We ship about twenty plate levelling lines a year, and people still stand at both ends with a crane. I want a gantry robot with two bridges, one loading the leveller and one unloading it, each lifting 400 kg. The parts are flat steel, 590 to 3000 mm long, 80 to 1500 wide and 6 to 40 thick. They lie roughly where they should, so the robot has to find them itself. It works two shifts unattended in a dry hall with plenty of mill scale about.

With the other bridge parked, each gripper should cover 3.5 m along the line and 4 m across it, pick from 200 mm above the floor up to 1.2 m, and turn a plate to any heading. Travel at 0.8 m/s or better, lift at 0.4 m/s or better, and come back to within 1 mm. The whole thing gets 7.5 m across the line, 7 m along it and 5 m of headroom. Keep it under 6 t for the floor slab. Pallets and roller tables come in from the sides, so leave an opening there at least 2.4 m wide and 1.5 m high.

Our safety people fix the grip at 2.5 times the plate's weight. If the power fails, or something in the lift drive breaks, neither the plate nor the lifting part may come down. If a gripper lands on a crooked stack it has to give way and stop, not bend. Somebody standing at any corner must be able to stop the machine. Supply is three-phase 380 V, and the control cabinet stands separately, outside this job. Our own fitters put the machine up on the customer's floor, so think about how it gets aligned there.

## Design

**1. The loads to carry**

I estimate 200 kg for a mast, 70 for its turning neck, 105 for a gripper and 290 for a carriage.
- Lifted: 200 + 70 + 105 + 400 = 775 kg, or 7.6 kN.
- Moving along a bridge: 775 + 290 = 1065 kg.
- A bridge adds about 900 kg. With the carriage 2300 mm off centre, one end carries 450 + 0.883 × 1065 = 1390 kg, or 13.6 kN.

**2. Two bridges share one pair of runways**

Two separate gantries in 7 m get 3.5 m each. A bridge with its buffers takes about 950 mm of that, which leaves some 2.5 m of travel where 3.5 is asked. On shared runways 6 m long, each bridge has 4.06 m while the other is parked. The price is that the bridges can meet, so they carry buffers and an approach sensor.

Legs stand 4400 mm apart along a runway. Knee braces stiffen them and leave 2726 mm between the brace plates, under a runway 1700 mm up.

**3. A closed girder, because the mast hangs beside it**

The mast stands 333 mm from the girder's middle, so the girder twists as well as bends. A 350 × 250 × 10 tube has I = 1.99 × 10⁸ mm⁴. Midspan sag under the loaded carriage is 10,450 × 6000³ / (48 × 210,000 × 1.99 × 10⁸) = 1.1 mm. A 200 × 200 × 10 tube would sag 5.1 mm. Twist moves the magnets about 0.4 mm. The same walls as an open section have roughly 1/600 of the torsional stiffness.

One rail lies on top of the girder and one low on its side. The mast's offset becomes a couple: 7.6 kN × 388 / 308 = 9.6 kN, shared by two size 35 blocks rated 49.5 kN each.

**4. Straight seats on long weldments**

Our mill doesn't take these beams whole. Short steel pads are milled with a datum shoulder, bedded in filled epoxy on the straightened tube, then ground in one set-up. Screws pass through into the tube wall. Both girder feet have 20 mm holes for their M16 screws. One foot is dowelled, and the other takes up 2 mm of span error each way.

**5. A rigid mast**

A rope 2 m long leans 200 mm at 1 m/s², which rules out a hoist. A 150 × 150 × 10 tube on two rails sways about 0.5 mm at that acceleration; a 100 mm tube sways nearly four times as much. Its blocks stand 600 mm apart.

**6. Drives**

All three linear axes use racks with a 20-tooth pinion, 200 mm a turn, on 3000 rpm servos.

| Axis | Need | Available |
|---|---|---|
| Bridge | 1965 kg, up to 1390 at one end | 2 × 1890 N, 1.4 m/s² at the loaded end before friction |
| Carriage | 1065 kg | 1890 N, 1.8 m/s² before friction |
| Lift | 7.6 kN | 17.5 × 20 × 0.93 / 0.0318 = 10.2 kN |
| Turn | about 375 kg m² of plate | 522 N m, 1.4 rad/s² |

Each bridge has a motor at both ends, kept in step by the controller. The turn motor stands inside the mast's foot. Its 18-tooth gear drives two idlers and the 90 inner teeth of a slewing ring, so no motor sticks out sideways and two meshes share the torque.

**7. Nothing falls**

A motor brake alone can't hold if the gearbox breaks. Each mast therefore has two spring-closed clamps that grip its rails, 10 kN each against 7.6 kN. Oil opens them, and the valves dump it when dead. During a move they are open, and the motor's encoder can't see a broken gearbox. So a head on the carriage plate reads a magnetic tape on the mast's back, across a 2 mm gap, and the safety controller dumps the oil when the two encoders disagree.

For the plate, a vacuum pad of 150 × 50 mm at 0.6 bar holds 450 N and needs its pump. An electro-permanent magnet of that size is rated 2 kN and keeps its hold without power. Fifteen stand in three rows of five. Three in a row cover 2 × 220 + 150 = 590 mm, the shortest plate. One row holds 10 kN against 2.5 × 3.92 = 9.8 kN.

**8. A gripper that gives way**

- Each magnet hangs on ball joints and moves up 40 mm on springs, to lie flat on warped plate. Other springs share the lifted weight.
- The frame hangs on four bronze cones that centre it. Struck from below, it rises up to 25 mm. Switches react after 2 mm, which leaves 23 mm: from 0.5 m/s that needs 0.5² / (2 × 0.023) = 5.4 m/s². Each 10 ms of reaction time uses up 5 mm of that way first.
- Load cells under the cones weigh the plate, and a 3D camera on the rotary unit finds it.

**9. Cables and hoses**

Three chains per gantry lead from a connector box on the runway into the mast, with power and signals kept apart, though the runway chain has no divider. A slip ring carries magnet power and field bus past the turning joint. One pin, loose in a slot, drives its rotor, so its small bearings don't have to follow the slewing ring. Each clamp has its own oil hose.

**10. Making twenty a year**

- S355 frames: sawn tube and laser- or plasma-cut plate, welded, stress-relieved, then ground on their joint faces. Twenty sets don't justify castings.
- The saw cuts 6000 mm, so each girder gets a 90 mm stub butt welded to either end.
- Carriage plates, saddles and trucks are screwed on, not welded, so their block seats can be milled flat.
- Gears: 42CrMo4, hobbed and induction hardened.
- Dowel holes are reamed through both pieces, aligned and bolted.
- Bought: rails, racks, servos, gearboxes, slewing rings, clamps, magnets, chains, sensors.

**11. Assembly and service**

1. Level the legs on jack screws and anchor them; dowel and bolt on the runways.
2. Fit rails, racks and blocks, then the tie and the trucks; lower the girders.
3. Build each carriage and lower it; push the mast in sideways with its blocks and clamps.
4. Fit the lift gearbox with its pinion, then its motor. The travel drives go on the same way as soon as girder and carriage are in place.
5. Build the rotary unit on the bench and lift it into the mast's foot; hang the gripper.
6. Lay cables, home the axes, test each brake alone.

A pump greases the eight blocks on each carriage. Its outlets are then used up, so truck blocks and racks are greased with a gun at each service.

**12. Check against the brief**

| Target | Verdict |
|---|---|
| 400 kg each | To be tested; drives and rail blocks are rated for it |
| Plate sizes | Magnets suit 590 × 80 mm and up. Missed for the heaviest: 400 kg limits a 3000 × 1500 mm plate to 11 mm. At 40 mm it weighs 1413 kg: will the buyer keep a crane for plates over 400 kg, or pay for a stronger machine? Droop of thin ones to be tested |
| 3.5 m along, 4 m across | Met: 4.06 and 4.6 m, with the parked carriage at the far end of its bridge. There it is at least 2300 mm away across the line, clear of a turned plate |
| Pick 200 mm to 1.2 m | Met: magnet faces 147 to 1347 mm |
| Any heading | Met clear of the legs and the other tool: 180° each way. Beside them a long plate has no room to turn, which is a miss: will the buyer accept that it turns in the clear first, or must the legs stand wider, which takes more than the 7.5 m allowed across the line? |
| 0.8 and 0.4 m/s | Met by gearing: 1.0 and 0.5 m/s |
| Within 1 mm | To be tested |
| 7.5 × 7 × 5 m | Met: 6.72 × 6.11 m, 4.48 m with a mast raised |
| Under 6 t | 5.4 t estimated; to be weighed. Two plates bring it to 6.2 t: does the buyer's limit for the slab include them? If so, the frames must get lighter |
| Side opening 2.4 × 1.5 m | Met: 2.73 × 1.70 m |
| Grip 2.5 | 3.4 by rating with the two-row picks, 2.55 without, for a centred plate on a full row; to be tested on scaled plate and on 6 mm plate |
| Nothing falls | Holding force met with the clamps shut. During a move, missed: the mast's encoder shows a broken gearbox and has the clamps' oil dumped, but the mast falls until they bite. That drop is still to be worked out from the time that the controller takes to dump the oil and their closing time, and tested with 400 kg coming down, then with 301 kg on one row: both clamps together pull that plate with 20 × 301 / (375 + 301) = 8.9 kN, jolt aside, and the row holds 10 |
| Gives way and stops | Giving way is to be tested. Stopping within 23 mm isn't shown: it has to be worked out with the controller's reaction time, which may call for a slower approach, and then tested |
| Finds plates | To be tested |
| Stop at each corner | Buttons met: one on every leg, 1250 mm up; the safety relay belongs to the cabinet |
| 380 V | Met: the servos are rated 400 V, and the speeds asked need only 2400 of their 3000 rpm |
| Alignment on site | Jack screws, dowels and 2 mm of span play are there; to be tested |
| Two shifts in scale | Sealed blocks and slewing ring; wear, and scale on the masts' tapes, to be tested |

Trade-offs, with one miss among them:
- A single row has almost no reserve with 400 kg, and a plate held off centre peels it. The camera centres such picks, and the controller refuses any too far off centre for 2.5. Two rows span 295 mm, so the picking program lays at least two on any plate from 320 mm wide, which may then hang 123 mm off the neck. That leaves one row 3 × 0.32 × 0.04 × 7850 = 301 kg at most, with 10 / 2.96 = 3.4 times its weight in grip.
- Bridges can close to 1360 mm. Turned grippers need 1850 and plates more, so the safety controller keeps a zone round each tool.
- Beside a leg, the controller lifts the gripper over the foot's gussets before the carriage reaches its end.
- The travel buffers take 800 J. A loaded bridge end at 1 m/s brings 695 J, and its motor pushing at rated force adds 1890 × 0.06 = 113 J. That makes 808 J: missed. It takes larger buffers, or a top speed of 0.9 m/s set in the drives, which makes it 676 J. At peak force the motor adds three times as much, so the controller must also hold the drives to their rated torque near the ends.

The model that follows has neither the controller's reaction time and the clamps' closing time, from which the mast's drop comes, nor a lift for plates over 400 kg. Release waits until the clamps have caught the falling mast with its plate still on and the grip has passed its tests, until the buffers and the gripper's stop are settled, and until the buyer has answered on the heavy plates, the turning beside the legs and the slab.

design.py (build123d, millimetres) builds the pieces and their assembly, and ends with product, the parts list, where each made piece names the folder of its shop programs. Part 1 of 4:

FILE: design.py
"""Twin-bridge gantry robot that loads and unloads a plate leveller: two sets of X, Y, Z and C, 400 kg each."""
import math
from collections import defaultdict, namedtuple

from build123d import *


UP, DOWN, EAST, WEST, NORTH, SOUTH = (0, 0, 1), (0, 0, -1), (1, 0, 0), (-1, 0, 0), (0, 1, 0), (0, -1, 0)
SIDES = (-1, 1)


def grid(xs, ys, *z):
    return [(x, y, *z) for x in xs for y in ys]


def both(*values):
    return [s * v for v in values for s in SIDES]


def circle(radius, count, start=0):
    turns = [math.radians(start + 360 * k / count) for k in range(count)]
    return [(radius * math.cos(a), radius * math.sin(a)) for a in turns]


def row(length, pitch):
    """Even steps about the middle of a length, 20 or more from its ends."""
    count = int((length - 40) // pitch) + 1
    return [(k - (count - 1) / 2) * pitch for k in range(count)]


# ---- Screws: ISO 273 clearance holes, ISO 4762 heads (diameter, key), ISO 4017 heads (flats, height)
CLEAR = {4: 4.5, 5: 5.5, 6: 6.6, 8: 9, 10: 11, 12: 13.5, 16: 17.5, 20: 22}
CAP_HEAD = {4: (7, 3), 5: (8.5, 4), 6: (10, 5), 8: (13, 6), 10: (16, 8), 12: (18, 10), 16: (24, 14)}
HEX_HEAD = {8: (13, 5.3), 12: (18, 7.5), 16: (24, 10), 20: (30, 12.5)}
SINK_D, SINK = 18, 10.5  # counterbore of an M10 cap screw
DOWEL_D, DOWEL_L = 16, 40
WASHER_BORE, WASHER_D, WASHER_T = 17, 30, 4  # EN 14399-6 M16
LEAD_IN = 0.5
PLATE, BRACKET_T, SHEET_T = 20, 6, 3
GROUND = 0.5  # weldments are welded in jigs, stress-relieved and straightened; then this comes off their joint faces
FACED = PLATE - GROUND
BEND_R = {BRACKET_T: 8, SHEET_T: 4}
GROMMET_WALL, GROMMET_LIP, GROMMET_BEAD = 1.5, 3, 0.6
EARTH_LUG = (20, 12, 1)  # reach, eye, thickness; each has an M6 screw of its own on bare metal
Tube = namedtuple("Tube", "w h wall r")

# ---- Size 35 profile rail with flanged blocks; the caps over its screws are left off
RAIL_W, RAIL_H, RAIL_WAIST, RAIL_PITCH, RAIL_SINK = 34, 29, 25, 80, 12
BLOCK_H, BLOCK_W, BLOCK_BODY, BLOCK_L, BLOCK_STEEL, BLOCK_FLANGE, BLOCK_GAP = 48, 100, 68, 112, 80, 18, 7.5
BLOCK_HOLES = grid(both(31), both(41))
PAD, MAST_PAD = 11.5, 7.5  # from a tube's face to the seat of a rail or rack
SEAT = 1.5  # milled seat of the blocks, with their shoulder
GUIDE = PAD + BLOCK_H - SEAT

# ---- Module 3 rack of 10 mm pitch and its pinion; the helical teeth are drawn straight
RACK_W, RACK_BACK, RACK_PITCH, RACK_HOLE_PITCH, RACK_HOLE_Y, RACK_SINK = 29, 26, 10, 125, -17, 9
ADDENDUM, DEDENDUM, BACKLASH, PRESSURE_ANGLE = 3, 3.75, 0.15, 20
PINION_TEETH, PINION_HUB = 20, 54
PINION_R = PINION_TEETH * RACK_PITCH / (2 * math.pi)
DEG_PER_MM = 360 / (PINION_TEETH * RACK_PITCH)
RACK_L, X_RAIL_L, Y_RAIL_L, Z_RAIL_L, Z_RACK_L = 5000, 5790, 5200, 2040, 1720

# ---- Pads under rails and racks, each with a datum shoulder on its -y side; y = 0 is the line of screws
# No mill takes the long weldments. So the pads are milled in lengths, and pressed under a straightedge into a bed of steel-filled epoxy that takes up
# the straightened tube's bow. All seats and shoulders of a beam are then ground in one set-up, and the screws go through into its wall
Pad = namedtuple("Pad", "length width bar seat bed count pitch shoulder")
X_RAIL_PAD = Pad(950, 45, 12, PAD, 3, 6, RAIL_PITCH, -RAIL_W / 2)
Y_RAIL_PAD = X_RAIL_PAD._replace(length=1030, count=5)
Z_RAIL_PAD = Pad(1000, 45, 8, MAST_PAD, 2.5, 2, RAIL_PITCH, -RAIL_W / 2)
RACK_PAD = X_RAIL_PAD._replace(length=990, width=35, count=5, pitch=RACK_HOLE_PITCH, shoulder=-RACK_BACK - RACK_HOLE_Y)
LIFT_RACK_PAD = Z_RAIL_PAD._replace(length=850, width=35, pitch=RACK_HOLE_PITCH, shoulder=RACK_PAD.shoulder)
PADS = {"X rail": X_RAIL_PAD, "Y rail": Y_RAIL_PAD, "Z rail": Z_RAIL_PAD, "Rack": RACK_PAD, "Lift rack": LIFT_RACK_PAD}
PAD_EDGE, RACK_DOWEL_X, FOOT_CHAMFER = 20, RACK_HOLE_PITCH / 2, 1

# ---- Servos with brake and absolute encoder, and their gearboxes
Servo = namedtuple("Servo", "flange pilot circle screw shaft reach length plug")
TRAVEL_SERVO = Servo(130, 110, 145, 8, 22, 55, 215, 30)
LIFT_SERVO = Servo(180, 114.3, 200, 12, 35, 65, 250, 30)  # once fitted it stands 120 beyond the carriage
TURN_SERVO = Servo(80, 70, 90, 6, 19, 35, 150, 0)
FLANGE_T, PLUG_BACK, PLUG_APART = 12, 35, 20
Gearbox = namedtuple("Gearbox", "body pilot flange circle screw shaft spline end length servo")
Spline = namedtuple("Spline", "module teeth")  # DIN 5480; the involute flanks are drawn straight
End = namedtuple("End", "d length washer t recess")  # the bolt and ISO 7094 washer that draw a wheel against its shaft's shoulder
PINION_END, SUN_END = End(12, 25, 44, 4, 4.5), End(8, 20, 28, 3, 0)
TRAVEL_BOX = Gearbox(115, 90, 170, 150, 8, 32, None, PINION_END, 125, TRAVEL_SERVO)
TURN_BOX = Gearbox(90, 68, 90, 80, 6, 22, Spline(1.25, 16), SUN_END, 125, TURN_SERVO)
LIFT_BOX = Gearbox(170, 100, 220, 0, 12, 40, Spline(2, 18), PINION_END, 233, LIFT_SERVO)  # the spline bears 35 MPa at peak torque
WHEEL_Z, SHAFT_SHOULDER, SHAFT_SHORT = -64, -18, 0.5  # from the gearbox's flange; the shaft ends short of its washer
KEY_W, KEY_H, KEY_L, KEY_DEEP = 10, 8, 36, 5  # DIN 6885 A, on the travel drives
SUN_SHAFT, CLAMP_SLIT, CLAMP_SEAT = 20, 1.5, 8
WHEEL_L, KEY_Z = SHAFT_SHOULDER - WHEEL_Z, SHAFT_SHOULDER - KEY_L / 2 - 2.5
LIFT_BOX_HOLES, LIFT_INPUT = grid(both(98), both(62)), (0, 135, 148)

# ---- Legs
SPAN, LEG_PITCH, RUNWAY_Z = 6000, 4400, 1700
LEG, BRACE, RUNWAY, TIE = Tube(200, 200, 10, 15), Tube(150, 150, 6, 12), Tube(250, 250, 10, 15), Tube(50, 50, 3, 6)
FOOT_W, FOOT_T, FOOT_GUSSET, FOOT_GUSSET_AT = 450, 30, (120, 450, 10), 80
ANCHORS = grid(both(45), both(190)) + grid(both(190), both(45))
ANCHOR_L, ANCHOR_HOLE = 110, 24  # the grout, and the 150 of each anchor that is bonded in the floor, are left off
JACKS = grid(both(185), both(185))
CAP, CAP_T, CAP_BOLTS, CAP_DOWELS = (320, 380), 25, grid(both(42, 122), both(157)), grid([0], both(157))
CAP_FACED = CAP_T - GROUND
LEG_L = RUNWAY_Z - FACED - CAP_FACED - FOOT_T
BRACE_L, BRACE_ANGLE, BRACE_PLATE, BRACE_BOLTS = 960, 50, (240, 280), grid(both(85), both(112))
BRACE_TOP = LEG.w / 2 + BRACE_L * math.cos(math.radians(BRACE_ANGLE))
ESTOP_Z, ESTOP_HOLES, ESTOP_LEAD, WIRE_HOLE = 1250, [(-20, -27), (20, 27)], 100, 20  # on each leg's outer flank, outside the working space

# ---- Runways: x along each, y toward the other
RUNWAY_L, END_CAP_T = 6000, 8
RUNWAY_MID, RUNWAY_TOP = RUNWAY_Z + RUNWAY.h / 2, RUNWAY_Z + RUNWAY.h
X_RAIL_Y, X_PINION_Y, X_SWITCH_Y = -30, 110, -96
FLAG, FLAG_X = (300, 20, 44.5), 2530  # ground with the pads; marks the last 230 of travel
STOP, STOP_SCREWS, X_STOP, X_STOP_Y = (40, 90, 84), grid([0], both(26)), 3000, 20
STOP_PAD, STOP_PAD_X = (70, 90, 18), 15  # welded under each stop, for its threads
Buffer = namedtuple("Buffer", "d length tip")
LIFT_BUFFER, BUFFER_STUD, BUFFER_TAP = Buffer(50, 40, 40), 12, 15
TRAVEL_BUFFER = Buffer(80, 80, 64)  # takes 800 J in 60 mm; at 1 m/s a loaded carriage brings 503, and the heavier end of a loaded bridge 670
TIE_X, TIE_Z, TIE_PLATE, TIE_SCREWS = 2950, 1815, (80, 150, 10), grid([0], both(55))
X_TRAY, X_TRAY_Y, X_TRAY_Z, X_TRAY_MID = (2980, 200, 50), -260, 1790, -1520
X_ARMS, ARM_W, ARM_DROP = both(450, 1350), 80, 45
BASE_BOX, BASE_BOX_X, BASE_BOX_Z, BASE_BOX_SCREWS = (160, 76, 230), 220, 1748, grid(both(145), both(27))

# ---- Cable chains: width, bend radius
Chain = namedtuple("Chain", "w r")
X_CHAIN, Y_CHAIN, Z_CHAIN = Chain(180, 160), Chain(140, 180), Chain(140, 200)
CHAIN_H, CHAIN_PITCH, CHAIN_SIDE, CHAIN_BAR, TONGUE, TONGUE_T, TONGUE_Y = 50, 72, 12, 36, 40, 6, 45
CHAIN_ANCHOR, Z_ANCHOR_REACH = (70, 40, 6.8), 70  # the brackets on the last link's side plates
X_FIXED, Y_FIXED, Z_FIXED = 2100, -100, 2935  # the fixed ends along their axes
X_MOVING, Y_MOVING, Z_MOVING = -110, -55, 3030  # the moving ends on bridge, carriage and mast
X_LOOP, Y_LOOP, Z_LOOP = -450, -1405, 3675  # the bend's centre with the axis at its origin

# ---- Bridges: x along each, y toward its mast
TRUCK_Z = RUNWAY_TOP + GUIDE
TRUCK_NOSE, TRUCK_TAIL, TRUCK_OUT, TRUCK_IN, TRUCK_WIDE, GIRDER_BOLT_X = -190, 385, -110, 130, 205, 162
TRUCK_BLOCKS = (-65, GIRDER_BOLT_X)  # both under the girder's foot, the one on the mast's side under web and gussets
X_DRIVE, X_SWITCH_X, APPROACH = 290, 100, (370, -88)
BUMPER, BUMPER_END, BUMPER_SCREWS = (410, 40, 40), 600, grid((215, 290, 360), [X_RAIL_Y])
BUMPER_X = BUMPER_END - BUMPER[0] / 2
GIRDER_L, GIRDER_W, GIRDER_H, GIRDER_T = 6200, 250, 350, 10
GIRDER, GIRDER_Z = Tube(GIRDER_W, GIRDER_H, GIRDER_T, 15), TRUCK_Z + PLATE + FACED
GIRDER_MID, GIRDER_TOP, GIRDER_END = GIRDER_Z + GIRDER_H / 2, GIRDER_Z + GIRDER_H, GIRDER_L / 2 - GIRDER_T
GIRDER_CUT = 6000  # the saw's longest; a stub is butt welded to each end, over the foot, and ground flush
STUB_L = GIRDER_END - GIRDER_CUT / 2
GIRDER_BOLTS, GIRDER_DOWELS = grid(both(GIRDER_BOLT_X), (-85, 10, 105)), grid(both(GIRDER_BOLT_X), [40])
FLOATING_HOLE = 20  # only the foot at the chain's end is dowelled; the other takes up 2 mm of the rails' span either way
GIRDER_GUSSET, GIRDER_GUSSETS = (60, 185, 10), both(2935, 3045)
CABLE_HOLE, CABLE_HOLE_X, CABLE_HOLE_Z = 50, 1110, 2310
HAND_HOLE, HAND_HOLE_X = 90, 2835  # the largest that a core drill holds round
Y_TRAY, Y_TRAY_Y, Y_TRAY_Z, Y_ARMS = (2690, 160, 65), -230, 2190, (890, 2620)
Y_ARM, Y_ARM_L, ARM_PLATE, ARM_PLATE_Z, ARM_PLATE_SCREWS = Tube(40, 40, 3, 6), 180, (80, 75, BRACKET_T), -28, grid(both(28), [-22])
Y_SWITCHES, SWITCH_PLATE, SWITCH_PLATE_Z, SWITCH_PLATE_SCREWS = (-2460, 2345), (46, 90, 8), 2338, grid([0], (12, 38))  # shims set the 2 mm gap
PAIR = both(20)  # two screws side by side in a bracket
TOP_RAIL_Y, LOW_RAIL_Z, Y_PINION, Y_BLOCKS, Y_TRAVEL, Y_STOP_Z = -55, 2125, (155, 82), both(200), 2300, 2175
X_RACK_Y, Y_RACK_Y = X_PINION_Y - PINION_R, Y_PINION[1] - PINION_R  # the racks' pitch lines
X_CHAIN_Z = X_TRAY_Z + SHEET_T + CHAIN_H / 2
X_SHELF_Z = X_CHAIN_Z + 2 * X_CHAIN.r - CHAIN_H / 2
X_SHELF, X_SHELF_SCREWS, END_SLOT = (240, 255, 62), grid(both(80), [-42]), (200, 40, GIRDER_T, 12)
SERVO_HOLE = 70
Y_CHAIN_Z = Y_TRAY_Z + SHEET_T + CHAIN_H / 2
Y_SHELF_Z = Y_CHAIN_Z + 2 * Y_CHAIN.r - CHAIN_H / 2
X_PLUG_Z = TRUCK_Z + PLATE + TRAVEL_BOX.length + TRAVEL_SERVO.length - PLUG_BACK
FIELD_BOX, FIELD_BOX_SCREWS, BRIDGE_BOX = (160, 80, 55), grid([0], both(28)), (2720, 2300)
ENTRY_X, ENTRY_Z, FLOOR_HOLE = 48, 25, 32  # cable entries of a field box
SWITCH, SWITCH_SCREWS = (40, 26, 12), grid(both(13), [0])

# ---- Carriages
CARRIAGE_W, CARRIAGE_T, CARRIAGE_Z, CARRIAGE_TOP = 530, 25, 2060, 2845
CARRIAGE_Y = GIRDER_W / 2 + GUIDE
CARRIAGE_FACE = CARRIAGE_Y + CARRIAGE_T
SADDLE_Z, SADDLE_FRONT, SADDLE_GUSSET, SADDLE_GUSSET_X = GIRDER_TOP + GUIDE, -108, (90, 130, PLATE, 30), 252
GROOVE, SADDLE_SCREWS = (22, 3), grid(both(45, 125, 205), [SADDLE_Z + PLATE / 2])  # the saddle is screwed into a groove of the carriage plate
GUSSET_OUT, GUSSET_UP, EDGE_TAP = (40, 72), (65, 110), 22  # the screws in a gusset's two edges
Y_FLAG, Y_FLAG_SCREWS = (CARRIAGE_W + 60, 76, SHEET_T), grid(both(130), [-9])  # marks the last 135 of travel or more
Y_STOP = Y_TRAVEL + CARRIAGE_W / 2 + TRAVEL_BUFFER.length + STOP[0] / 2
Z_PINION_Z, Z_BLOCKS, Z_CLAMP, Z_SWITCHES, Z_SWITCH_X = 2725, (2150, 2750), 2450, (2200, 2822), 46  # the rack's ends mark the last 50 of travel
CHEEK_EDGE, CHEEK_RIBS, CHEEK_RIB = 393, (2080, 2300, 2600, 2825), (105, 145, 10)
CHEEK_BOLTS = grid((180, 235), (2230, 2390, 2700))
CHEEK_DOWELS = grid([208], (2345, 2655))  # the right cheek is pinned, which holds the lift's mesh; the left one follows the mast
Y_SHELF_W, Y_SHELF_SCREWS, GUIDE_SCREWS = 130, grid(both(40), [-55]), grid(both(45), (0, 70))
Z_CHAIN_Y, GUIDE_TOP = -35, 3290
PUMP, PUMP_SCREWS, CARRIAGE_BOX = (-170, 95), grid([0], both(62)), (-15, 2535)
OIL_PACK, OIL_BLOCK, OIL_PACK_SCREWS, OIL_PORTS = (-185, -50), (100, 100, 50), grid(both(60), [0]), grid([36], (-36, -12, 12, 36))
CLAMP_PORT, FITTING = (35, 38), 8
CARRIAGE_PORTS, SADDLE_PORTS = grid(both(100), [2595]), grid(both(100), [TOP_RAIL_Y])  # for leads, oil and grease lines
HOLD_DOWN = 6.6  # holes by which plates are screwed to the mill's table
TRUCK_HOLD, SADDLE_HOLD = [(-110, 100), (130, 60), (365, 185)], [(-235, 15), (-60, 105), (40, 105), (250, 15)]
CARRIAGE_HOLD = grid(both(205), (2300, 2790))

# ---- Masts
MAST, MAST_Y, MAST_Z, MAST_TOP = Tube(150, 150, 10, 15), 333, 795, 2950
MAST_HALF = MAST.w / 2
MAST_HOLE, MAST_HOLES = 50, [957 + 135 * k for k in range(15)]
Z_RAIL_MID, Z_RACK_MID, Z_TRAVEL = 1920, 1975, 1200
Z_DOWN = MAST_TOP - CARRIAGE_TOP - LIFT_BUFFER.length
LUG, LUG_TOP = (76, 90, 20), CARRIAGE_Z - LIFT_BUFFER.length - (Z_TRAVEL - Z_DOWN)
MAST_GUSSET = (62, LUG_TOP - LUG[2] - MAST_Z, 10)
MAST_CAP, MAST_CAP_Y, MAST_GUIDE_TOP, MAST_GUIDE_T = (160, 250, 20), -40, 3340, 8
MAST_WINDOW = (124, 90, MAST_CAP[2], 10)
MAST_FLANGE_D, MAST_BOLTS, MAST_DOWELS = 290, circle(125, 8, 22.5), circle(127, 2, 45)
# The mast's own encoder shows a broken lift drive: a magnetic tape on its back, read by a head on the carriage plate
READ_HEAD, READ_HEAD_AT, READ_HEAD_SCREWS, READ_HEAD_SINK = (80, 30, 22), (-45, 2350), grid(both(30), [0]), 16
TAPE, TAPE_MID, TAPE_GAP = (Z_TRAVEL + READ_HEAD[0] + 20, 10, 2), READ_HEAD_AT[1] + Z_DOWN - Z_TRAVEL / 2, 2
HEAD_SPACER_T = MAST_Y - MAST_HALF - CARRIAGE_FACE - TAPE[2] - TAPE_GAP - READ_HEAD[2]

# ---- Rotary units
ROTARY_D, ROTARY_Z, EAR = 410, MAST_Z - FACED - PLATE, (258, 160)
RING_D, RING_RACE, RING_H, RING_STEP = 350, 290, 50, 10  # four-point slewing ring
RING_SEAT, RING_PLAY, RING_GROOVE = 2, 0.06, RING_RACE - 4  # each ring is centred in a machined recess
OUTER_BOLTS, INNER_BOLTS = circle(161, 12, 15), circle(129, 12)
MODULE, SUN_TEETH, IDLER_TEETH, GEAR_W, GEAR_PLAY, SUN_HUB = 2.5, 18, 36, 30, 0.12, 36
RING_TEETH, IDLER_X = SUN_TEETH + 2 * IDLER_TEETH, MODULE * (SUN_TEETH + IDLER_TEETH) / 2
GEAR_Z = ROTARY_Z + PLATE + WHEEL_Z
BEARING_BORE, BEARING_D, BEARING_W, BEARING_Z, IDLER_LIP = 20, 42, 12, 4, 37  # two 6004 in each idler
PIN_D, PIN_SHANK, PIN_TIGHT, PIN_HEAD, PIN_SINK = 25, 24.8, 0.04, (30, 2.8), (31, 3)  # the mast's flange shuts each pin's head in
SHAFT_GROOVE, BORE_GROOVE = (19, 1.3), (44.5, 1.85)  # DIN 471 20 and DIN 472 42
ROTARY_PORTS, ROTARY_PORT, CAM_X, CAM = grid([0], both(55)), 20, 189, (40, 42, 10)
ROTARY_HOLD, TABLE_HOLD = circle(190, 4, 45), circle(180, 4, 45)
GEAR_GUARD, GEAR_GUARD_SCREWS, GEAR_GUARD_PORT = (44, 56, 54), grid([0], both(82)), 28  # width, and the room that it leaves the sun gear
SLIP_FLANGE, SLIP_D, SLIP_L, SLIP_SHAFT, SLIP_DISC, SLIP_INLET = (100, 20), 56, 50, 30, 18, 41  # slip ring on the C axis
SLIP_SCREWS, SLIP_OUTLETS = grid(both(14), both(13)), circle(19, 2, -45)
# The rotor runs in the stator's bearings alone. One pin takes it round, loose in a radial slot of the driver strip, which stands clear under it.
DRIVER_W, DRIVER_ANGLE, DRIVER_GAP, DRIVER_SLOT = 18, 45, 4, (16, 9)
DRIVER_PIN = circle(20, 1, DRIVER_ANGLE)[0]
ShoulderScrew = namedtuple("ShoulderScrew", "d length thread reach head head_h key")
DRIVER_SCREW = ShoulderScrew(8, 16, 6, 11, 13, 5.5, 4)  # ISO 7379
SLIP_Z = ROTARY_Z - GEAR_GUARD[2] - SHEET_T
ROTOR_Z = SLIP_Z - SLIP_L - SLIP_DISC
DRIVER_Z = ROTOR_Z - DRIVER_GAP - BRACKET_T
TABLE_D, TABLE_BORE, GUARD_H, GUARD_DROP = 394, 104, 70, 14
TABLE_Z = ROTARY_Z - RING_H - RING_STEP - PLATE + 2 * RING_SEAT
HOOD, HOOD_X, HOOD_SCREWS, CAMERA_PORT = (48, 156, 72), 234, grid([0], both(40)), 16
CAMERA, CAMERA_DROP, CAMERA_TILT, CAMERA_SCREW = (44, 150, 44), 50, 35, 12  # it scans with C at 90 either way, past the gripper's long side

# ---- Flexible joints and grippers
POSTS, POST_D, POST_SPIGOT, NECK_D, NECK_T, NECK_Z, STEM_SLOT = grid(both(60), both(60)), 55, 44, 244, 15 - GROUND, 525, (150, 50)
BEAM, BEAM_L, BEAM_Z, ROW_PITCH, BEAM_CAP_T = Tube(60, 100, 5, 8), 1030, 380, 245, 5
BEAM_TOP, ROWS, CROSS_L = BEAM_Z + BEAM.h, (-ROW_PITCH, 0, ROW_PITCH), ROW_PITCH - BEAM.w
MAGNET, MAGNET_Z, MAGNET_XS, STEM_X, MAGNET_TRAVEL = (150, 50, 24), 212, [220 * k for k in range(-2, 3)], 50, 40
CROSS_XS, BEAM_PORTS, BEAM_PORT, LEAD_HOLE = both(110, 480), both(110, 330), 32, 12
POST_Z, GRIPPER_BOX = NECK_Z + 5, (BEAM_PORTS[2], 95)
POST_L, POST_STEP = TABLE_Z - POST_Z, NECK_Z + NECK_T - POST_Z
HUB, HUB_Z = (400, 360), NECK_Z - PLATE
HUB_SCREWS, HUB_DOWELS = grid(both(25), both(100)), grid(both(98), [0])
# The frame hangs on four cones, which centre it and keep it seated to 780 N m: 400 kg that lie 200 off centre, or 8 m/s2. Struck from below, it lifts or
# tilts freely. A switch at each hanger loses its foot after 2 mm, which leaves Z 23 mm to stop in.
FLOAT, HANGERS = HUB_Z - BEAM_TOP, grid(both(170), both(150))
HANGER_D, HANGER_GUIDE, HANGER_COLLAR, HANGER_SPIGOT, HANGER_PLAY = 20, 30, (45, 10), (25, 15), 0.06
HANGER_LUG, HANGER_LUG_Z, LUG_BORE, LUG_SEAT, CONE_D, CELL_T = 60, 415, 25, 36, 40, 10
HANGER_FOOT, COLLISION_Y, SWITCH_GAP = (44, 8), 40, 2
HANGER_Z = HANGER_LUG_Z - SWITCH[2] - SWITCH_GAP
Spring = namedtuple("Spring", "wire outer coils free fitted")
JOINT_SPRING = Spring(3, 38, 5, 80, HUB_Z - HANGER_COLLAR[1] - HANGER_LUG_Z - PLATE)
BALL_D, BALL_Z, SOCKET_D, SOCKET_TOP = 16, 16, 22, 40  # two ball joints let each magnet lie flat on a warped plate
SLEEVE_D, SLEEVE_PLAY, SLEEVE_L, SLEEVE_BORE, SLEEVE_RELIEF, SLEEVE_GUIDE = 18, 0.1, 160, 12, 13, 96
SLEEVE_COLLAR, SLEEVE_STEP, SLEEVE_TAIL = 28, 19, 4
SLEEVE_GROOVE, CIRCLIP_T = (17, 1.3), 1.2  # DIN 471 18
STEM_SPRING = Spring(1.6, 18, 24, 120, BEAM_Z - SLEEVE_TAIL - MAGNET_Z - MAGNET[2] - SOCKET_TOP)
# Each sleeve slides in its beam, on a spring of 40 N/mm inside it, so that the magnets share a lifted plate: 400 kg on one row draws them down by 8.
LOAD_SPRING, MAGNET_SAG = Spring(4, 27.5, 5, 62, 60), 12
STEM_D, STEM_L, STEM_THREAD, STEM_FOOT, STEM_HEAD, RELIEF_D, RELIEF_W = 11.75, 308, 10, 14, 48, 7.7, 3
STEM_BAR, STEM_STOP = 14, STEM_SPRING.fitted - MAGNET_TRAVEL  # the shoulder that meets the sleeve

# ---- Earth screws on the girder's entry plate, the saddle, the mast and the gripper's cable tube
BRIDGE_EARTH_Z, CARRIAGE_EARTH, MAST_EARTH, GRIPPER_EARTH = 2260, (20, -5), (-45, 1020), (GRIPPER_BOX[0], 175)

# ---- The two gantries as they stand: bridge along the runways, way round, carriage along its bridge, gripper's turn
Gantry = namedtuple("Gantry", "name y hand carriage turn")
NEAR, FAR = Gantry("near", -505, 1, -885, -17), Gantry("far", 1075, -1, -2110, 0)
X_END = X_STOP - STOP[0] / 2 - TRAVEL_BUFFER.length + TRUCK_NOSE  # a bridge at its end stop, from the runways' middle
# Buffer to buffer, even fully squeezed, two grippers in line and square to their bridges stay clear of each other. Turned grippers need 1850 between
# the bridges, and plates more: the safety controller keeps that zone round each tool from the axes' encoders, and holds C square inside it.
X_APART = 2 * (BUMPER_END + TRAVEL_BUFFER.length)


# ======================================================================== features that many pieces share
def at(origin, z=UP, x=None):
    return Plane(Vector(*origin), x_dir=x or (NORTH if abs(Vector(z).X) > 0.99 else EAST), z_dir=z).location


def lift(points, z):
    return [(x, y, z) for x, y in points]


def shift(points, dx, dy):
    return [(x + dx, y + dy) for x, y in points]


def swap(points):
    return [(y, x) for x, y in points]


def holes(d, points, way=UP, depth=None):
    with Locations(*[at(p, way) for p in points]):
        Hole(d / 2, depth)


def sunk_holes(points, d=CLEAR[10], head=SINK_D, sink=SINK):
    with Locations(*points):
        CounterBoreHole(d / 2, head / 2, sink)


def block(x0, x1, y0, y1, z0, z1, r=0, mode=Mode.ADD):
    """A rectangle, with round corners if r is given, extruded along z."""
    with BuildSketch(Plane.XY.offset(z0)) as outline:
        with Locations(((x0 + x1) / 2, (y0 + y1) / 2)):
            RectangleRounded(x1 - x0, y1 - y0, r) if r else Rectangle(x1 - x0, y1 - y0)
    extrude(outline.sketch, z1 - z0, mode=mode)


def slab(length, width, t, r=0, centre=(0, 0), z=0, mode=Mode.ADD):
    block(centre[0] - length / 2, centre[0] + length / 2, centre[1] - width / 2, centre[1] + width / 2, z, z + t, r, mode)


def prism(points, t, z=0, mode=Mode.ADD):
    with BuildSketch(Plane.XY.offset(z)) as outline:
        Polygon(*points, align=None)
    extrude(outline.sketch, t, dir=UP, mode=mode)


def disc(d, z0, z1, place=Location(), mode=Mode.ADD):
    with Locations(place * Pos(0, 0, (z0 + z1) / 2)):
        Cylinder(d / 2, z1 - z0, mode=mode)


def turned(profile, mode=Mode.ADD):
    """A profile of (diameter, z) revolved about z."""
    with BuildSketch(Plane.XZ) as half:
        Polygon(*[(d / 2, z) for d, z in profile], align=None)
    revolve(half.sketch, Axis.Z, mode=mode)


def seat_bore(d, point, t):
    """A pilot's bore through a plate, with a lead-in on top."""
    with Locations((*point, t)):
        CounterSinkHole(d / 2, d / 2 + LEAD_IN, counter_sink_angle=90)


def hexagon(flats, z0, z1, mode=Mode.ADD):
    with BuildSketch(Plane.XY.offset(z0)) as outline:
        RegularPolygon(flats / 2, 6, major_radius=False)
    extrude(outline.sketch, z1 - z0, mode=mode)


def tube(section, length, plane=Plane.YZ):
    """A hollow section, centred on the plane."""
    with BuildSketch(plane) as outline:
        RectangleRounded(section.w, section.h, section.r)
        RectangleRounded(section.w - 2 * section.wall, section.h - 2 * section.wall, section.r - section.wall, mode=Mode.SUBTRACT)
    extrude(outline.sketch, length / 2, both=True)


def gusset(base, height, t, nose=10):
    prism([(0, 0), (base, 0), (base, nose), (nose, height), (0, height)], t)


Fold = namedtuple("Fold", "line t width")  # line: (y, z) corners of one face; the metal lies to its left


def folded(fold):
    """Sheet with square bends, as wide as the fold along x."""
    line = [Vector(*p) for p in fold.line]
    ways = [(b - a).normalized() for a, b in zip(line, line[1:])]
    lefts = [Vector(-w.Y, w.X) * fold.t for w in ways]
    other = [p + a + b for p, a, b in zip(line, [Vector(), *lefts], [*lefts, Vector()])]
    with BuildSketch(Plane.YZ) as section:
        Polygon(*line, *other[::-1], align=None)
        for k in range(1, len(line) - 1):
            inner, outer = (other[k], line[k]) if ways[k - 1].cross(ways[k]).Z > 0 else (line[k], other[k])
            for corner, r in ((inner, BEND_R[fold.t]), (outer, BEND_R[fold.t] + fold.t)):
                fillet(section.vertices().sort_by_distance(corner)[0], r)
    extrude(section.sketch, fold.width / 2, both=True)


def trough(length, width, height):
    return Fold([(-width / 2, height), (-width / 2, 0), (width / 2, 0), (width / 2, height)], SHEET_T, length)


def teeth(module, count, z0, z1, tip, root, play, start=0, mode=Mode.ADD):
    """An involute wheel with a tooth at the start angle."""
    pitch = module * count / 2
    base = pitch * math.cos(math.radians(PRESSURE_ANGLE))
    involute = lambda r: math.tan(math.acos(base / r)) - math.acos(base / r)
    half = lambda r: (math.pi * module / 2 - play) / (2 * pitch) + involute(pitch) - involute(max(r, base))
    point = lambda r, k, side: Vector(r, 0).rotate(Axis.Z, start + 360 * k / count + side * math.degrees(half(r)))
    low, high = max(base, pitch - root), pitch + tip
    with BuildSketch(Plane.XY.offset(z0)) as outline:
        edges = []
        for k in range(count):
            for side in SIDES:
                edges.append(Edge.make_three_point_arc(*[point(low + (high - low) * f, k, side) for f in (0, 0.45, 1)]))
                if low > pitch - root:
                    edges.append(Edge.make_line(point(pitch - root, k, side), point(low, k, side)))
            edges += [Edge.make_line(point(high, k, -1), point(high, k, 1)), Edge.make_line(point(pitch - root, k, 1), point(pitch - root, k + 1, -1))]
        make_face(edges)
    extrude(outline.sketch, z1 - z0, dir=UP, mode=mode)


def spline_outline(box, play=0):
    module, count = box.spline
    tip, root = box.shaft / 2 - play, box.shaft / 2 - module - play
    corners = [(r, math.radians(360 * (k + f) / count)) for k in range(count) for r, f in ((root, -0.34), (tip, -0.16), (tip, 0.16), (root, 0.34))]
    return [(r * math.cos(a), r * math.sin(a)) for r, a in corners]


def wheel_bore(box):
    return box.shaft - 2 * box.spline.module if box.spline else box.shaft


def hub_seat(box):
    """A wheel's bore, with its spline or keyway and the recess for its end washer."""
    seat_bore(wheel_bore(box), (0, 0), WHEEL_L)
    if box.spline:
        prism(spline_outline(box), WHEEL_L, mode=Mode.SUBTRACT)
    else:
        block(0, box.shaft / 2 + KEY_H - KEY_DEEP + 0.3, -KEY_W / 2, KEY_W / 2, 0, WHEEL_L, mode=Mode.SUBTRACT)
    if box.end.recess:
        disc(box.end.washer + 1, 0, box.end.recess, mode=Mode.SUBTRACT)


# ======================================================================== legs and runways
def make_foot_plate():
    with BuildPart() as piece:
        slab(FOOT_W, FOOT_W, FOOT_T, 20)
        holes(ANCHOR_HOLE, ANCHORS + [(0, 0)])
        holes(16, JACKS)
    return piece.part


def make_foot_gusset():
    with BuildPart() as piece:
        gusset(*FOOT_GUSSET)
    return piece.part


def make_leg_tube():
    """Drilled for a stop button on both flanks, so that it serves at any corner."""
    with BuildPart() as piece:
        tube(LEG, LEG_L, Plane.XY.offset(LEG_L / 2))
        holes(4, [(-s * x, s * LEG.h / 2, ESTOP_Z - FOOT_T + z) for s in SIDES for x, z in ESTOP_HOLES], NORTH, LEG.wall)
        holes(WIRE_HOLE, [(0, 0, ESTOP_Z - FOOT_T + ESTOP_LEAD)], NORTH)
    return piece.part


def make_leg_cap():
    with BuildPart() as piece:
        slab(*CAP, CAP_FACED, 15)
        holes(CLEAR[20], CAP_BOLTS + [(0, 0)])
        holes(DOWEL_D, CAP_DOWELS)
    return piece.part


def make_leg_seat():
    with BuildPart() as piece:
        slab(*CAP, FACED, 15)
        holes(20, CAP_BOLTS)
        holes(CLEAR[20], [(0, 0)])
        holes(DOWEL_D, CAP_DOWELS)
    return piece.part


def make_knee_brace():
    sin, cos = math.sin(math.radians(BRACE_ANGLE)), math.cos(math.radians(BRACE_ANGLE))
    with BuildPart() as piece:
        tube(BRACE, BRACE_L + 2 * BRACE.w)
        split(bisect_by=Plane((-BRACE_L / 2, 0, 0), z_dir=(cos, -sin, 0)))
        split(bisect_by=Plane((BRACE_L / 2, 0, 0), z_dir=(-sin, -cos, 0)))
    return piece.part


def make_brace_plate():
    with BuildPart() as piece:
        slab(*BRACE_PLATE, PLATE, 15)
        holes(CLEAR[16], BRACE_BOLTS + [(0, 0)])  # the middle one vents the brace
    return piece.part


def make_brace_seat():
    with BuildPart() as piece:
        slab(*BRACE_PLATE, PLATE, 15)
        holes(16, BRACE_BOLTS)
    return piece.part


def make_runway_tube():
    """Drilled alike toward both ends, so that it serves left and right."""
    half = RUNWAY.w / 2
    with BuildPart() as piece:
        tube(RUNWAY, RUNWAY_L)
        holes(8, lift(grid(row(X_RAIL_L, RAIL_PITCH), [X_RAIL_Y]) + grid(row(RACK_L, RACK_HOLE_PITCH), [X_RACK_Y + RACK_HOLE_Y]), half), UP, RUNWAY.wall)
        holes(8, [(mid + x + dx, -half, X_TRAY_Z - ARM_DROP - RUNWAY_MID) for mid in both(X_TRAY_MID) for x in X_ARMS for dx in PAIR], SOUTH, RUNWAY.wall)
        holes(6, [(0, -half, BASE_BOX_Z - RUNWAY_MID)], SOUTH, RUNWAY.wall)
        holes(CLEAR[20], grid(both(LEG_PITCH / 2), [0], -half), DOWN, RUNWAY.wall)
        holes(10, [(x, half, TIE_Z - RUNWAY_MID + z) for x in both(TIE_X) for _, z in TIE_SCREWS], NORTH, RUNWAY.wall)
        holes(6, [(x + dx, -half, BASE_BOX_Z - RUNWAY_MID + z) for x in both(BASE_BOX_X) for dx, z in BASE_BOX_SCREWS], SOUTH, RUNWAY.wall)
        holes(CLEAR[20], grid(both(BASE_BOX_X), [-half], BASE_BOX_Z - RUNWAY_MID), SOUTH, RUNWAY.wall)
    return piece.part


def make_runway_cap():
    with BuildPart() as piece:
        slab(RUNWAY.w, RUNWAY.h, END_CAP_T, RUNWAY.r)
    return piece.part


def pad_places(pad):
    step = len(row(pad.length, pad.pitch)) * pad.pitch
    return [(k - (pad.count - 1) / 2) * step for k in range(pad.count)]


RACK_DOWELS = [x + RACK_DOWEL_X for x in pad_places(LIFT_RACK_PAD)]


def make_pad(pad):
    with BuildPart() as piece:
        block(-pad.length / 2, pad.length / 2, PAD_EDGE - pad.width, PAD_EDGE, 0, pad.bar)
        block(-pad.length / 2, pad.length / 2, pad.shoulder, PAD_EDGE, pad.seat - pad.bed, pad.bar, mode=Mode.SUBTRACT)
        holes(CLEAR[8], grid(row(pad.length, pad.pitch), [0]) + [(RACK_DOWEL_X, 0)] * (pad is LIFT_RACK_PAD))
    return piece.part


def make_bed(pad):
    end = pad_places(pad)[-1] + pad.length / 2
    with BuildPart() as piece:
        block(-end, end, PAD_EDGE - pad.width, PAD_EDGE, 0, pad.bed)
        holes(CLEAR[8], grid(row(2 * end, pad.pitch) + RACK_DOWELS * (pad is LIFT_RACK_PAD), [0]))
    return piece.part


def make_x_rail_pad():
    return make_pad(X_RAIL_PAD)


def make_y_rail_pad():
    return make_pad(Y_RAIL_PAD)


def make_z_rail_pad():
    return make_pad(Z_RAIL_PAD)


def make_rack_pad():
    return make_pad(RACK_PAD)


def make_lift_rack_pad():
    return make_pad(LIFT_RACK_PAD)


def make_switch_flag():
    with BuildPart() as piece:
        slab(*FLAG)
    return piece.part


def make_stop_pad():
    with BuildPart() as piece:
        slab(*STOP_PAD)
        holes(16, shift(STOP_SCREWS, STOP_PAD_X, 0))
    return piece.part


def make_stop_block():
    with BuildPart() as piece:
        slab(*STOP)
        holes(CLEAR[16], STOP_SCREWS)
    return piece.part


TIE_L = SPAN - RUNWAY.w - 2 * TIE_PLATE[2]


def make_cross_tie():
    with BuildPart() as piece:
        tube(TIE, TIE_L)
    return piece.part


def make_tie_plate():
    with BuildPart() as piece:
        slab(*TIE_PLATE, 8)
        holes(CLEAR[10], TIE_SCREWS + [(0, 0)])  # the middle one vents the tie
    return piece.part


X_TRAY_OUT, Y_TRAY_OUT = -X_TRAY_Y - RUNWAY.w / 2, -Y_TRAY_Y - GIRDER_W / 2
X_ANCHOR, Y_ANCHOR = X_FIXED - CHAIN_ANCHOR[0] / 2 - LEG_PITCH / 2 - X_TRAY_MID, CHAIN_ANCHOR[0] / 2 - Y_FIXED - Y_TRAY[0] / 2
X_TRAY_FOLD, Y_TRAY_FOLD = trough(*X_TRAY), trough(*Y_TRAY)
X_ARM_FOLD = Fold([(X_TRAY_OUT + X_TRAY[1] / 2 - 5, 0), (0, 0), (0, -ARM_DROP - 25)], BRACKET_T, ARM_W)


def anchor_holes(x):
    holes(CLEAR[5], [(x + dx, 0, SHEET_T + CHAIN_H / 2) for dx in PAIR], NORTH)


def make_x_tray_arm():
    with BuildPart() as piece:
        folded(X_ARM_FOLD)
        holes(CLEAR[8], grid(PAIR, [0], -ARM_DROP), NORTH)
    return piece.part


def make_x_chain_tray():
    with BuildPart() as piece:
        folded(X_TRAY_FOLD)
        anchor_holes(X_ANCHOR)
    return piece.part


# ======================================================================== bridges
TRUCK_BLOCK_HOLES = [p for x in TRUCK_BLOCKS for p in shift(BLOCK_HOLES, x, X_RAIL_Y)]
TRUCK_SEAT = (X_RAIL_Y - BLOCK_W / 2 - 2, X_RAIL_Y + BLOCK_W / 2)


def make_right_truck():
    """x toward the mast side, y toward the bridge's middle."""
    flare = -TRUCK_NOSE + 10
    with BuildPart() as piece:
        prism([(TRUCK_NOSE, TRUCK_OUT), (TRUCK_TAIL, TRUCK_OUT), (TRUCK_TAIL, TRUCK_WIDE), (flare + 20, TRUCK_WIDE), (flare - 10, TRUCK_IN), (TRUCK_NOSE, TRUCK_IN)], PLATE)
        block(TRUCK_NOSE, TRUCK_TAIL, *TRUCK_SEAT, 0, SEAT, mode=Mode.SUBTRACT)
        sunk_holes(lift(TRUCK_BLOCK_HOLES, PLATE))
        holes(16, GIRDER_BOLTS + BUMPER_SCREWS)
        holes(10, [(TRUCK_NOSE, X_STOP_Y, PLATE / 2)], WEST, BUFFER_TAP)
        holes(12, GIRDER_DOWELS)
        seat_bore(TRAVEL_BOX.pilot, (X_DRIVE, X_PINION_Y), PLATE)
        holes(TRAVEL_BOX.screw, shift(circle(TRAVEL_BOX.circle / 2, 4), X_DRIVE, X_PINION_Y))
        holes(4, shift(SWITCH_SCREWS, X_SWITCH_X, X_SWITCH_Y) + shift(swap(SWITCH_SCREWS), *APPROACH))
        holes(HOLD_DOWN, TRUCK_HOLD)
    return piece.part


def make_left_truck():
    right = make_right_truck()
    with BuildPart() as piece:
        mirror(right, about=Plane.XZ)
    return piece.part


def make_bumper():
    with BuildPart() as piece:
        slab(*BUMPER)
        holes(CLEAR[16], shift(BUMPER_SCREWS, -BUMPER_X, -X_RAIL_Y))
        holes(10, [(BUMPER[0] / 2, 0, BUMPER[2] / 2)], EAST, BUFFER_TAP)
    return piece.part


def make_girder_foot():
    with BuildPart() as piece:
        block(TRUCK_NOSE, -TRUCK_NOSE, TRUCK_OUT, TRUCK_IN, 0, FACED)
        holes(FLOATING_HOLE, GIRDER_BOLTS)
        holes(12, GIRDER_DOWELS)
    return piece.part


def make_girder_gusset():
    with BuildPart() as piece:
        gusset(*GIRDER_GUSSET)
    return piece.part


SWITCH_LEADS = [(x - s * SWITCH_PLATE[0], SWITCH_PLATE_Z + 25) for s, x in zip(SIDES, Y_SWITCHES)]


def make_girder_tube():
    def wall(side, d, points):
        holes(d, [(x, side * GIRDER_W / 2, z - GIRDER_MID) for x, z in points], NORTH, GIRDER_T)

    rail = row(Y_RAIL_L, RAIL_PITCH)
    rack = shift(grid(row(RACK_L, RACK_HOLE_PITCH), [RACK_HOLE_Y]), Y_PINION[0], Y_RACK_Y)
    with BuildPart() as piece:
        tube(GIRDER, GIRDER_CUT)
        holes(8, lift(grid(rail, [TOP_RAIL_Y]) + rack, GIRDER_H / 2), UP, GIRDER_T)
        wall(-1, CABLE_HOLE, grid(both(CABLE_HOLE_X), [CABLE_HOLE_Z]))
        wall(-1, HAND_HOLE, [(HAND_HOLE_X, GIRDER_MID)])
        wall(-1, 8, [p for x in both(*Y_ARMS) for p in shift(ARM_PLATE_SCREWS, x, Y_TRAY_Z + ARM_PLATE_Z)])
        wall(-1, 8, [p for x in Y_SWITCHES for p in shift(SWITCH_PLATE_SCREWS, x, SWITCH_PLATE_Z)])
        wall(-1, LEAD_HOLE, SWITCH_LEADS)
        wall(1, 8, grid(rail, [LOW_RAIL_Z]))
        wall(1, SERVO_HOLE, grid(both(SPAN / 2 - X_PINION_Y), [X_PLUG_Z]))
        wall(1, 5, shift(FIELD_BOX_SCREWS, *BRIDGE_BOX))
        wall(1, FLOOR_HOLE, [BRIDGE_BOX])
    return piece.part


def make_girder_stub():
    with BuildPart() as piece:
        tube(GIRDER, STUB_L)
    return piece.part


def make_girder_end_plate():
    with BuildPart() as piece:
        slab(GIRDER_W, GIRDER_H, GIRDER_T, GIRDER.r)
    return piece.part


def make_girder_entry_plate():
    with BuildPart() as piece:
        slab(GIRDER_W, GIRDER_H, GIRDER_T, GIRDER.r)
        slab(*END_SLOT, (0, X_SHELF_Z + CHAIN_H / 2 - GIRDER_MID), mode=Mode.SUBTRACT)
        holes(8, shift(X_SHELF_SCREWS, 0, X_SHELF_Z - GIRDER_MID))
        holes(6, [(0, BRIDGE_EARTH_Z - GIRDER_MID)])
    return piece.part


X_CHAIN_OUT = SPAN / 2 - X_TRAY_Y - GIRDER_L / 2
X_SHELF_FOLD = Fold([(X_SHELF[1], 0), (0, 0), (0, -X_SHELF[2])], BRACKET_T, X_SHELF[0])


def make_x_chain_bracket():
    with BuildPart() as piece:
        folded(X_SHELF_FOLD)
        holes(6, [(x, X_CHAIN_OUT + y) for x in both(X_MOVING + TONGUE / 2) for y in both(TONGUE_Y)])
        holes(CLEAR[8], [(x, 0, z) for x, z in X_SHELF_SCREWS], NORTH)
    return piece.part


def make_y_tray_arm():
    with BuildPart() as piece:
        tube(Y_ARM, Y_ARM_L)
    return piece.part


def make_arm_plate():
    with BuildPart() as piece:
        slab(*ARM_PLATE, 5)
        holes(CLEAR[8], ARM_PLATE_SCREWS)
    return piece.part


def make_y_chain_tray():
    with BuildPart() as piece:
        folded(Y_TRAY_FOLD)
        anchor_holes(Y_ANCHOR)
    return piece.part


Y_SWITCH_Z = GIRDER_TOP + SWITCH[1] / 2 + 2


def make_switch_plate():
    with BuildPart() as piece:
        slab(*SWITCH_PLATE, 5, (0, SWITCH_PLATE[1] / 2))
        holes(CLEAR[8], SWITCH_PLATE_SCREWS)
        holes(4, shift(SWITCH_SCREWS, 0, Y_SWITCH_Z - SWITCH_PLATE_Z))
    return piece.part


# ======================================================================== carriages
LOW_BLOCK_HOLES = [p for x in Y_BLOCKS for p in shift(BLOCK_HOLES, x, LOW_RAIL_Z)]
TOP_BLOCK_HOLES = [p for x in Y_BLOCKS for p in shift(BLOCK_HOLES, x, TOP_RAIL_Y)]
CHEEK_HOLES = [p for z in (*Z_BLOCKS, Z_CLAMP) for p in shift(swap(BLOCK_HOLES), MAST_Y, z)]
CARRIAGE_H, LOW_SEAT = CARRIAGE_TOP - CARRIAGE_Z, LOW_RAIL_Z + BLOCK_W / 2 + 2 - CARRIAGE_Z
GROOVE_TOP = SADDLE_Z + PLATE - CARRIAGE_Z
GUSSET_BACK_SCREWS = grid(both(SADDLE_GUSSET_X), [SADDLE_Z + PLATE + up for up in GUSSET_UP])
GUSSET_FOOT_SCREWS = grid(both(SADDLE_GUSSET_X), [CARRIAGE_Y - out for out in GUSSET_OUT])

def on_carriage_plate(points):
    """The plate is drawn from the mast's side, with its lower edge on y = 0."""
    return [(-x, z - CARRIAGE_Z) for x, z in points]


def make_carriage_plate():
    with BuildPart() as piece:
        slab(CARRIAGE_W, CARRIAGE_H, CARRIAGE_T, 6, (0, CARRIAGE_H / 2))
        slab(CARRIAGE_W, 2 * LOW_SEAT, SEAT, mode=Mode.SUBTRACT)
        block(-CARRIAGE_W / 2, CARRIAGE_W / 2, GROOVE_TOP - GROOVE[0], GROOVE_TOP, 0, GROOVE[1], mode=Mode.SUBTRACT)
        sunk_holes(lift(on_carriage_plate(LOW_BLOCK_HOLES + SADDLE_SCREWS + GUSSET_BACK_SCREWS), CARRIAGE_T))
        holes(8, on_carriage_plate(CHEEK_DOWELS))
        with Locations(at((0, Z_PINION_Z - CARRIAGE_Z), DOWN)):
            CounterSinkHole(LIFT_BOX.pilot / 2, LIFT_BOX.pilot / 2 + LEAD_IN, counter_sink_angle=90)
        holes(12, on_carriage_plate(shift(swap(LIFT_BOX_HOLES), 0, Z_PINION_Z) + [(s * x, z) for s in SIDES for x, z in CHEEK_BOLTS]))
        holes(4, on_carriage_plate([p for z in Z_SWITCHES for p in shift(swap(SWITCH_SCREWS), Z_SWITCH_X, z)]))
        holes(5, on_carriage_plate(shift(FIELD_BOX_SCREWS, *CARRIAGE_BOX) + shift(swap(READ_HEAD_SCREWS), *READ_HEAD_AT)))
        holes(WIRE_HOLE, on_carriage_plate(CARRIAGE_PORTS))
        holes(HOLD_DOWN, on_carriage_plate(CARRIAGE_HOLD))
        holes(10, grid([0], (0, CARRIAGE_H), CARRIAGE_T / 2), NORTH, BUFFER_TAP)
        holes(10, grid(both(CARRIAGE_W / 2), [Y_STOP_Z - CARRIAGE_Z], CARRIAGE_T / 2), EAST, BUFFER_TAP)
    return piece.part


def make_saddle():
    with BuildPart() as piece:
        block(-CARRIAGE_W / 2, CARRIAGE_W / 2, SADDLE_FRONT, CARRIAGE_Y + GROOVE[1], 0, PLATE)
        block(-CARRIAGE_W / 2, CARRIAGE_W / 2, SADDLE_FRONT, TOP_RAIL_Y + BLOCK_W / 2, 0, SEAT, mode=Mode.SUBTRACT)
        sunk_holes(lift(TOP_BLOCK_HOLES, PLATE))
        seat_bore(TRAVEL_BOX.pilot, Y_PINION, PLATE)
        holes(8, shift(circle(TRAVEL_BOX.circle / 2, 4), *Y_PINION) + Y_SHELF_SCREWS + shift(PUMP_SCREWS, *PUMP) + shift(OIL_PACK_SCREWS, *OIL_PACK))
        holes(CLEAR[10], SADDLE_PORTS + GUSSET_FOOT_SCREWS)
        holes(10, [(x, CARRIAGE_Y + GROOVE[1], z - SADDLE_Z) for x, z in SADDLE_SCREWS], NORTH, EDGE_TAP)
        holes(HOLD_DOWN, SADDLE_HOLD)
        holes(6, [CARRIAGE_EARTH])
        holes(5, [(x, SADDLE_FRONT, PLATE + z) for x, z in Y_FLAG_SCREWS], SOUTH, 12)
    return piece.part


def make_carriage_flag():
    with BuildPart() as piece:
        slab(*Y_FLAG, 8, (0, -Y_FLAG[1] / 2))
        holes(CLEAR[5], Y_FLAG_SCREWS)
    return piece.part


def make_saddle_gusset():
    with BuildPart() as piece:
        gusset(*SADDLE_GUSSET)
        holes(10, grid(GUSSET_OUT, [0], PLATE / 2), SOUTH, EDGE_TAP)
        holes(10, grid([0], GUSSET_UP, PLATE / 2), WEST, EDGE_TAP)
    return piece.part


CHEEK_X, CHEEK_Y = MAST_HALF + MAST_PAD + BLOCK_H - SEAT, CARRIAGE_FACE + FACED
CHEEK_SEAT = MAST_Y - BLOCK_W / 2 - CHEEK_Y


def make_right_cheek():
    with BuildPart() as piece:
        block(0, CHEEK_EDGE - CHEEK_Y, 0, CARRIAGE_H, 0, PLATE)
        block(CHEEK_SEAT, CHEEK_EDGE, 0, CARRIAGE_H, 0, SEAT, mode=Mode.SUBTRACT)
        holes(CLEAR[10], shift(CHEEK_HOLES, -CHEEK_Y, -CARRIAGE_Z))
    return piece.part


def make_left_cheek():
    right = make_right_cheek()
    with BuildPart() as piece:
        mirror(right, about=Plane.YZ)
    return piece.part


def make_cheek_base():
    with BuildPart() as piece:
        block(-8, CARRIAGE_W / 2 - CHEEK_X - 2, 0, CARRIAGE_H, 0, FACED, 6)
        holes(CLEAR[12], shift(CHEEK_BOLTS, -CHEEK_X, -CARRIAGE_Z))
        holes(8, shift(CHEEK_DOWELS, -CHEEK_X, -CARRIAGE_Z))
    return piece.part


def make_cheek_rib():
    with BuildPart() as piece:
        gusset(*CHEEK_RIB)
    return piece.part


def make_head_spacer():
    with BuildPart() as piece:
        slab(*READ_HEAD[:2], HEAD_SPACER_T)
        holes(CLEAR[5], READ_HEAD_SCREWS)
    return piece.part


SHELF_RISE = Y_SHELF_Z - SADDLE_Z - PLATE - BRACKET_T
Y_SHELF_FOLD = Fold([(Y_TRAY_Y - Y_CHAIN.w / 2, SHELF_RISE), (SADDLE_FRONT + 3, SHELF_RISE), (SADDLE_FRONT + 3, 0), (-35, 0)], BRACKET_T, Y_SHELF_W)


def make_y_chain_bracket():
    with BuildPart() as piece:
        folded(Y_SHELF_FOLD)
        holes(CLEAR[8], Y_SHELF_SCREWS)
        holes(6, [(Y_MOVING + TONGUE / 2, Y_TRAY_Y + y) for y in both(TONGUE_Y)])
    return piece.part


GUIDE_Z, GUIDE_Y = Z_PINION_Z + LIFT_BOX.body / 2, Z_CHAIN_Y - CHAIN_H / 2 - BRACKET_T
GUIDE_FOLD = Fold([(GUIDE_Y, GUIDE_TOP - GUIDE_Z), (GUIDE_Y, 0), (90, 0)], BRACKET_T, Z_CHAIN.w)


def make_carriage_chain_guide():
    with BuildPart() as piece:
        folded(GUIDE_FOLD)
        holes(CLEAR[8], GUIDE_SCREWS)
        holes(6, grid(both(TONGUE_Y), [GUIDE_Y], Z_FIXED - Z_ANCHOR_REACH - TONGUE / 2 - GUIDE_Z), NORTH)
    return piece.part


# ======================================================================== masts
MAST_L, Z_RACK_X = MAST_TOP - MAST_Z, PINION_R - RACK_HOLE_Y


def make_mast_tube():
    with BuildPart() as piece:
        tube(MAST, MAST_L, Plane.XY.offset(MAST_L / 2))
        holes(MAST_HOLE, [(0, MAST_HALF, z - MAST_Z) for z in MAST_HOLES], NORTH, MAST.wall)
        holes(6, [(MAST_EARTH[0], MAST_HALF, MAST_EARTH[1] - MAST_Z)], NORTH, MAST.wall)
        holes(8, [(x, 0, Z_RAIL_MID - MAST_Z + z) for x in both(MAST_HALF) for z in row(Z_RAIL_L, RAIL_PITCH)], EAST, MAST.wall)
        holes(8, [(Z_RACK_X, -MAST_HALF, Z_RACK_MID - MAST_Z + z) for z in row(Z_RACK_L, RACK_HOLE_PITCH) + RACK_DOWELS], SOUTH, MAST.wall)
    return piece.part


def make_mast_flange():
    with BuildPart() as piece:
        disc(MAST_FLANGE_D, 0, FACED)
        slab(MAST.w - 2 * MAST.wall, MAST.h - 2 * MAST.wall, PLATE, 10, mode=Mode.SUBTRACT)
        holes(CLEAR[12], MAST_BOLTS)
        holes(10, MAST_DOWELS)
    return piece.part


def make_mast_gusset():
    with BuildPart() as piece:
        gusset(*MAST_GUSSET)
    return piece.part


def make_mast_lug():
    with BuildPart() as piece:
        slab(*LUG)
        chamfer(piece.edges().filter_by(Axis.Z).group_by(Axis.Y)[0], 15)
    return piece.part


def make_mast_cap():
    """Its overhang is the stop that keeps the mast from dropping through."""
    with BuildPart() as piece:
        slab(*MAST_CAP, 10, (0, MAST_CAP_Y))
        slab(*MAST_WINDOW, mode=Mode.SUBTRACT)
    return piece.part


MAST_GUIDE_Z = MAST_TOP + MAST_CAP[2]


def make_mast_chain_guide():
    with BuildPart() as piece:
        block(-Z_CHAIN.w / 2, Z_CHAIN.w / 2, 0, MAST_GUIDE_TOP - MAST_GUIDE_Z, 0, MAST_GUIDE_T)
        holes(6, grid(both(TONGUE_Y), [Z_MOVING - TONGUE / 2 - MAST_GUIDE_Z]))
    return piece.part


# ======================================================================== rotary units
def make_rotary_plate():
    with BuildPart() as piece:
        disc(ROTARY_D, 0, PLATE)
        block(0, EAR[0], -EAR[1] / 2, EAR[1] / 2, 0, PLATE, 15)
        turned([(RING_GROOVE, 0), (RING_D, 0), (RING_D, RING_SEAT), (RING_GROOVE, RING_SEAT)], Mode.SUBTRACT)
        seat_bore(TURN_BOX.pilot, (0, 0), PLATE)
        holes(CLEAR[TURN_BOX.screw], circle(TURN_BOX.circle / 2, 4, 45))
        sunk_holes(grid(both(IDLER_X), [0], PLATE), PIN_D, *PIN_SINK)
        holes(12, MAST_BOLTS)
        holes(10, MAST_DOWELS)
        holes(CLEAR[10], OUTER_BOLTS)
        holes(ROTARY_PORT, ROTARY_PORTS + [(HOOD_X, 0)])
        holes(6, shift(HOOD_SCREWS, HOOD_X, 0) + GEAR_GUARD_SCREWS)
        holes(4, shift(swap(SWITCH_SCREWS), CAM_X + 2, 0))
        holes(HOLD_DOWN, ROTARY_HOLD)
    return piece.part


def make_sun_gear():
    with BuildPart() as piece:
        teeth(MODULE, SUN_TEETH, 0, GEAR_W, MODULE, 1.25 * MODULE, GEAR_PLAY)
        disc(SUN_HUB, GEAR_W, WHEEL_L)
        hub_seat(TURN_BOX)
    return piece.part


IDLER_BORE = [(BEARING_D + 2 * LEAD_IN, 0), (BEARING_D, LEAD_IN), (BEARING_D, BEARING_Z + 2 * BEARING_W), (IDLER_LIP, BEARING_Z + 2 * BEARING_W), (IDLER_LIP, GEAR_W)]


def make_idler_gear():
    with BuildPart() as piece:
        teeth(MODULE, IDLER_TEETH, 0, GEAR_W, MODULE, 1.25 * MODULE, GEAR_PLAY)
        turned([(0, 0), *IDLER_BORE, (0, GEAR_W)], Mode.SUBTRACT)
        disc(BORE_GROOVE[0], BEARING_Z - BORE_GROOVE[1], BEARING_Z, mode=Mode.SUBTRACT)
    return piece.part


PIN_SEAT, PIN_PLATE = BEARING_Z + 2 * BEARING_W, ROTARY_Z - GEAR_Z
PIN_NECK = PIN_PLATE + PLATE - PIN_SINK[1]
PIN_L = PIN_NECK + PIN_HEAD[1]
PIN_OUTSIDE = [(BEARING_BORE - 2 * LEAD_IN, 0), (BEARING_BORE, LEAD_IN), (BEARING_BORE, PIN_SEAT), (PIN_SHANK, PIN_SEAT), (PIN_SHANK, PIN_PLATE - 1),
               (PIN_D + PIN_TIGHT, PIN_PLATE), (PIN_D + PIN_TIGHT, PIN_NECK), (PIN_HEAD[0], PIN_NECK)]


def make_idler_pin():
    with BuildPart() as piece:
        turned([(0, 0), *PIN_OUTSIDE, (PIN_HEAD[0], PIN_L), (0, PIN_L)])
        turned([(SHAFT_GROOVE[0], BEARING_Z - SHAFT_GROOVE[1]), (PIN_D, BEARING_Z - SHAFT_GROOVE[1]), (PIN_D, BEARING_Z), (SHAFT_GROOVE[0], BEARING_Z)], Mode.SUBTRACT)
    return piece.part
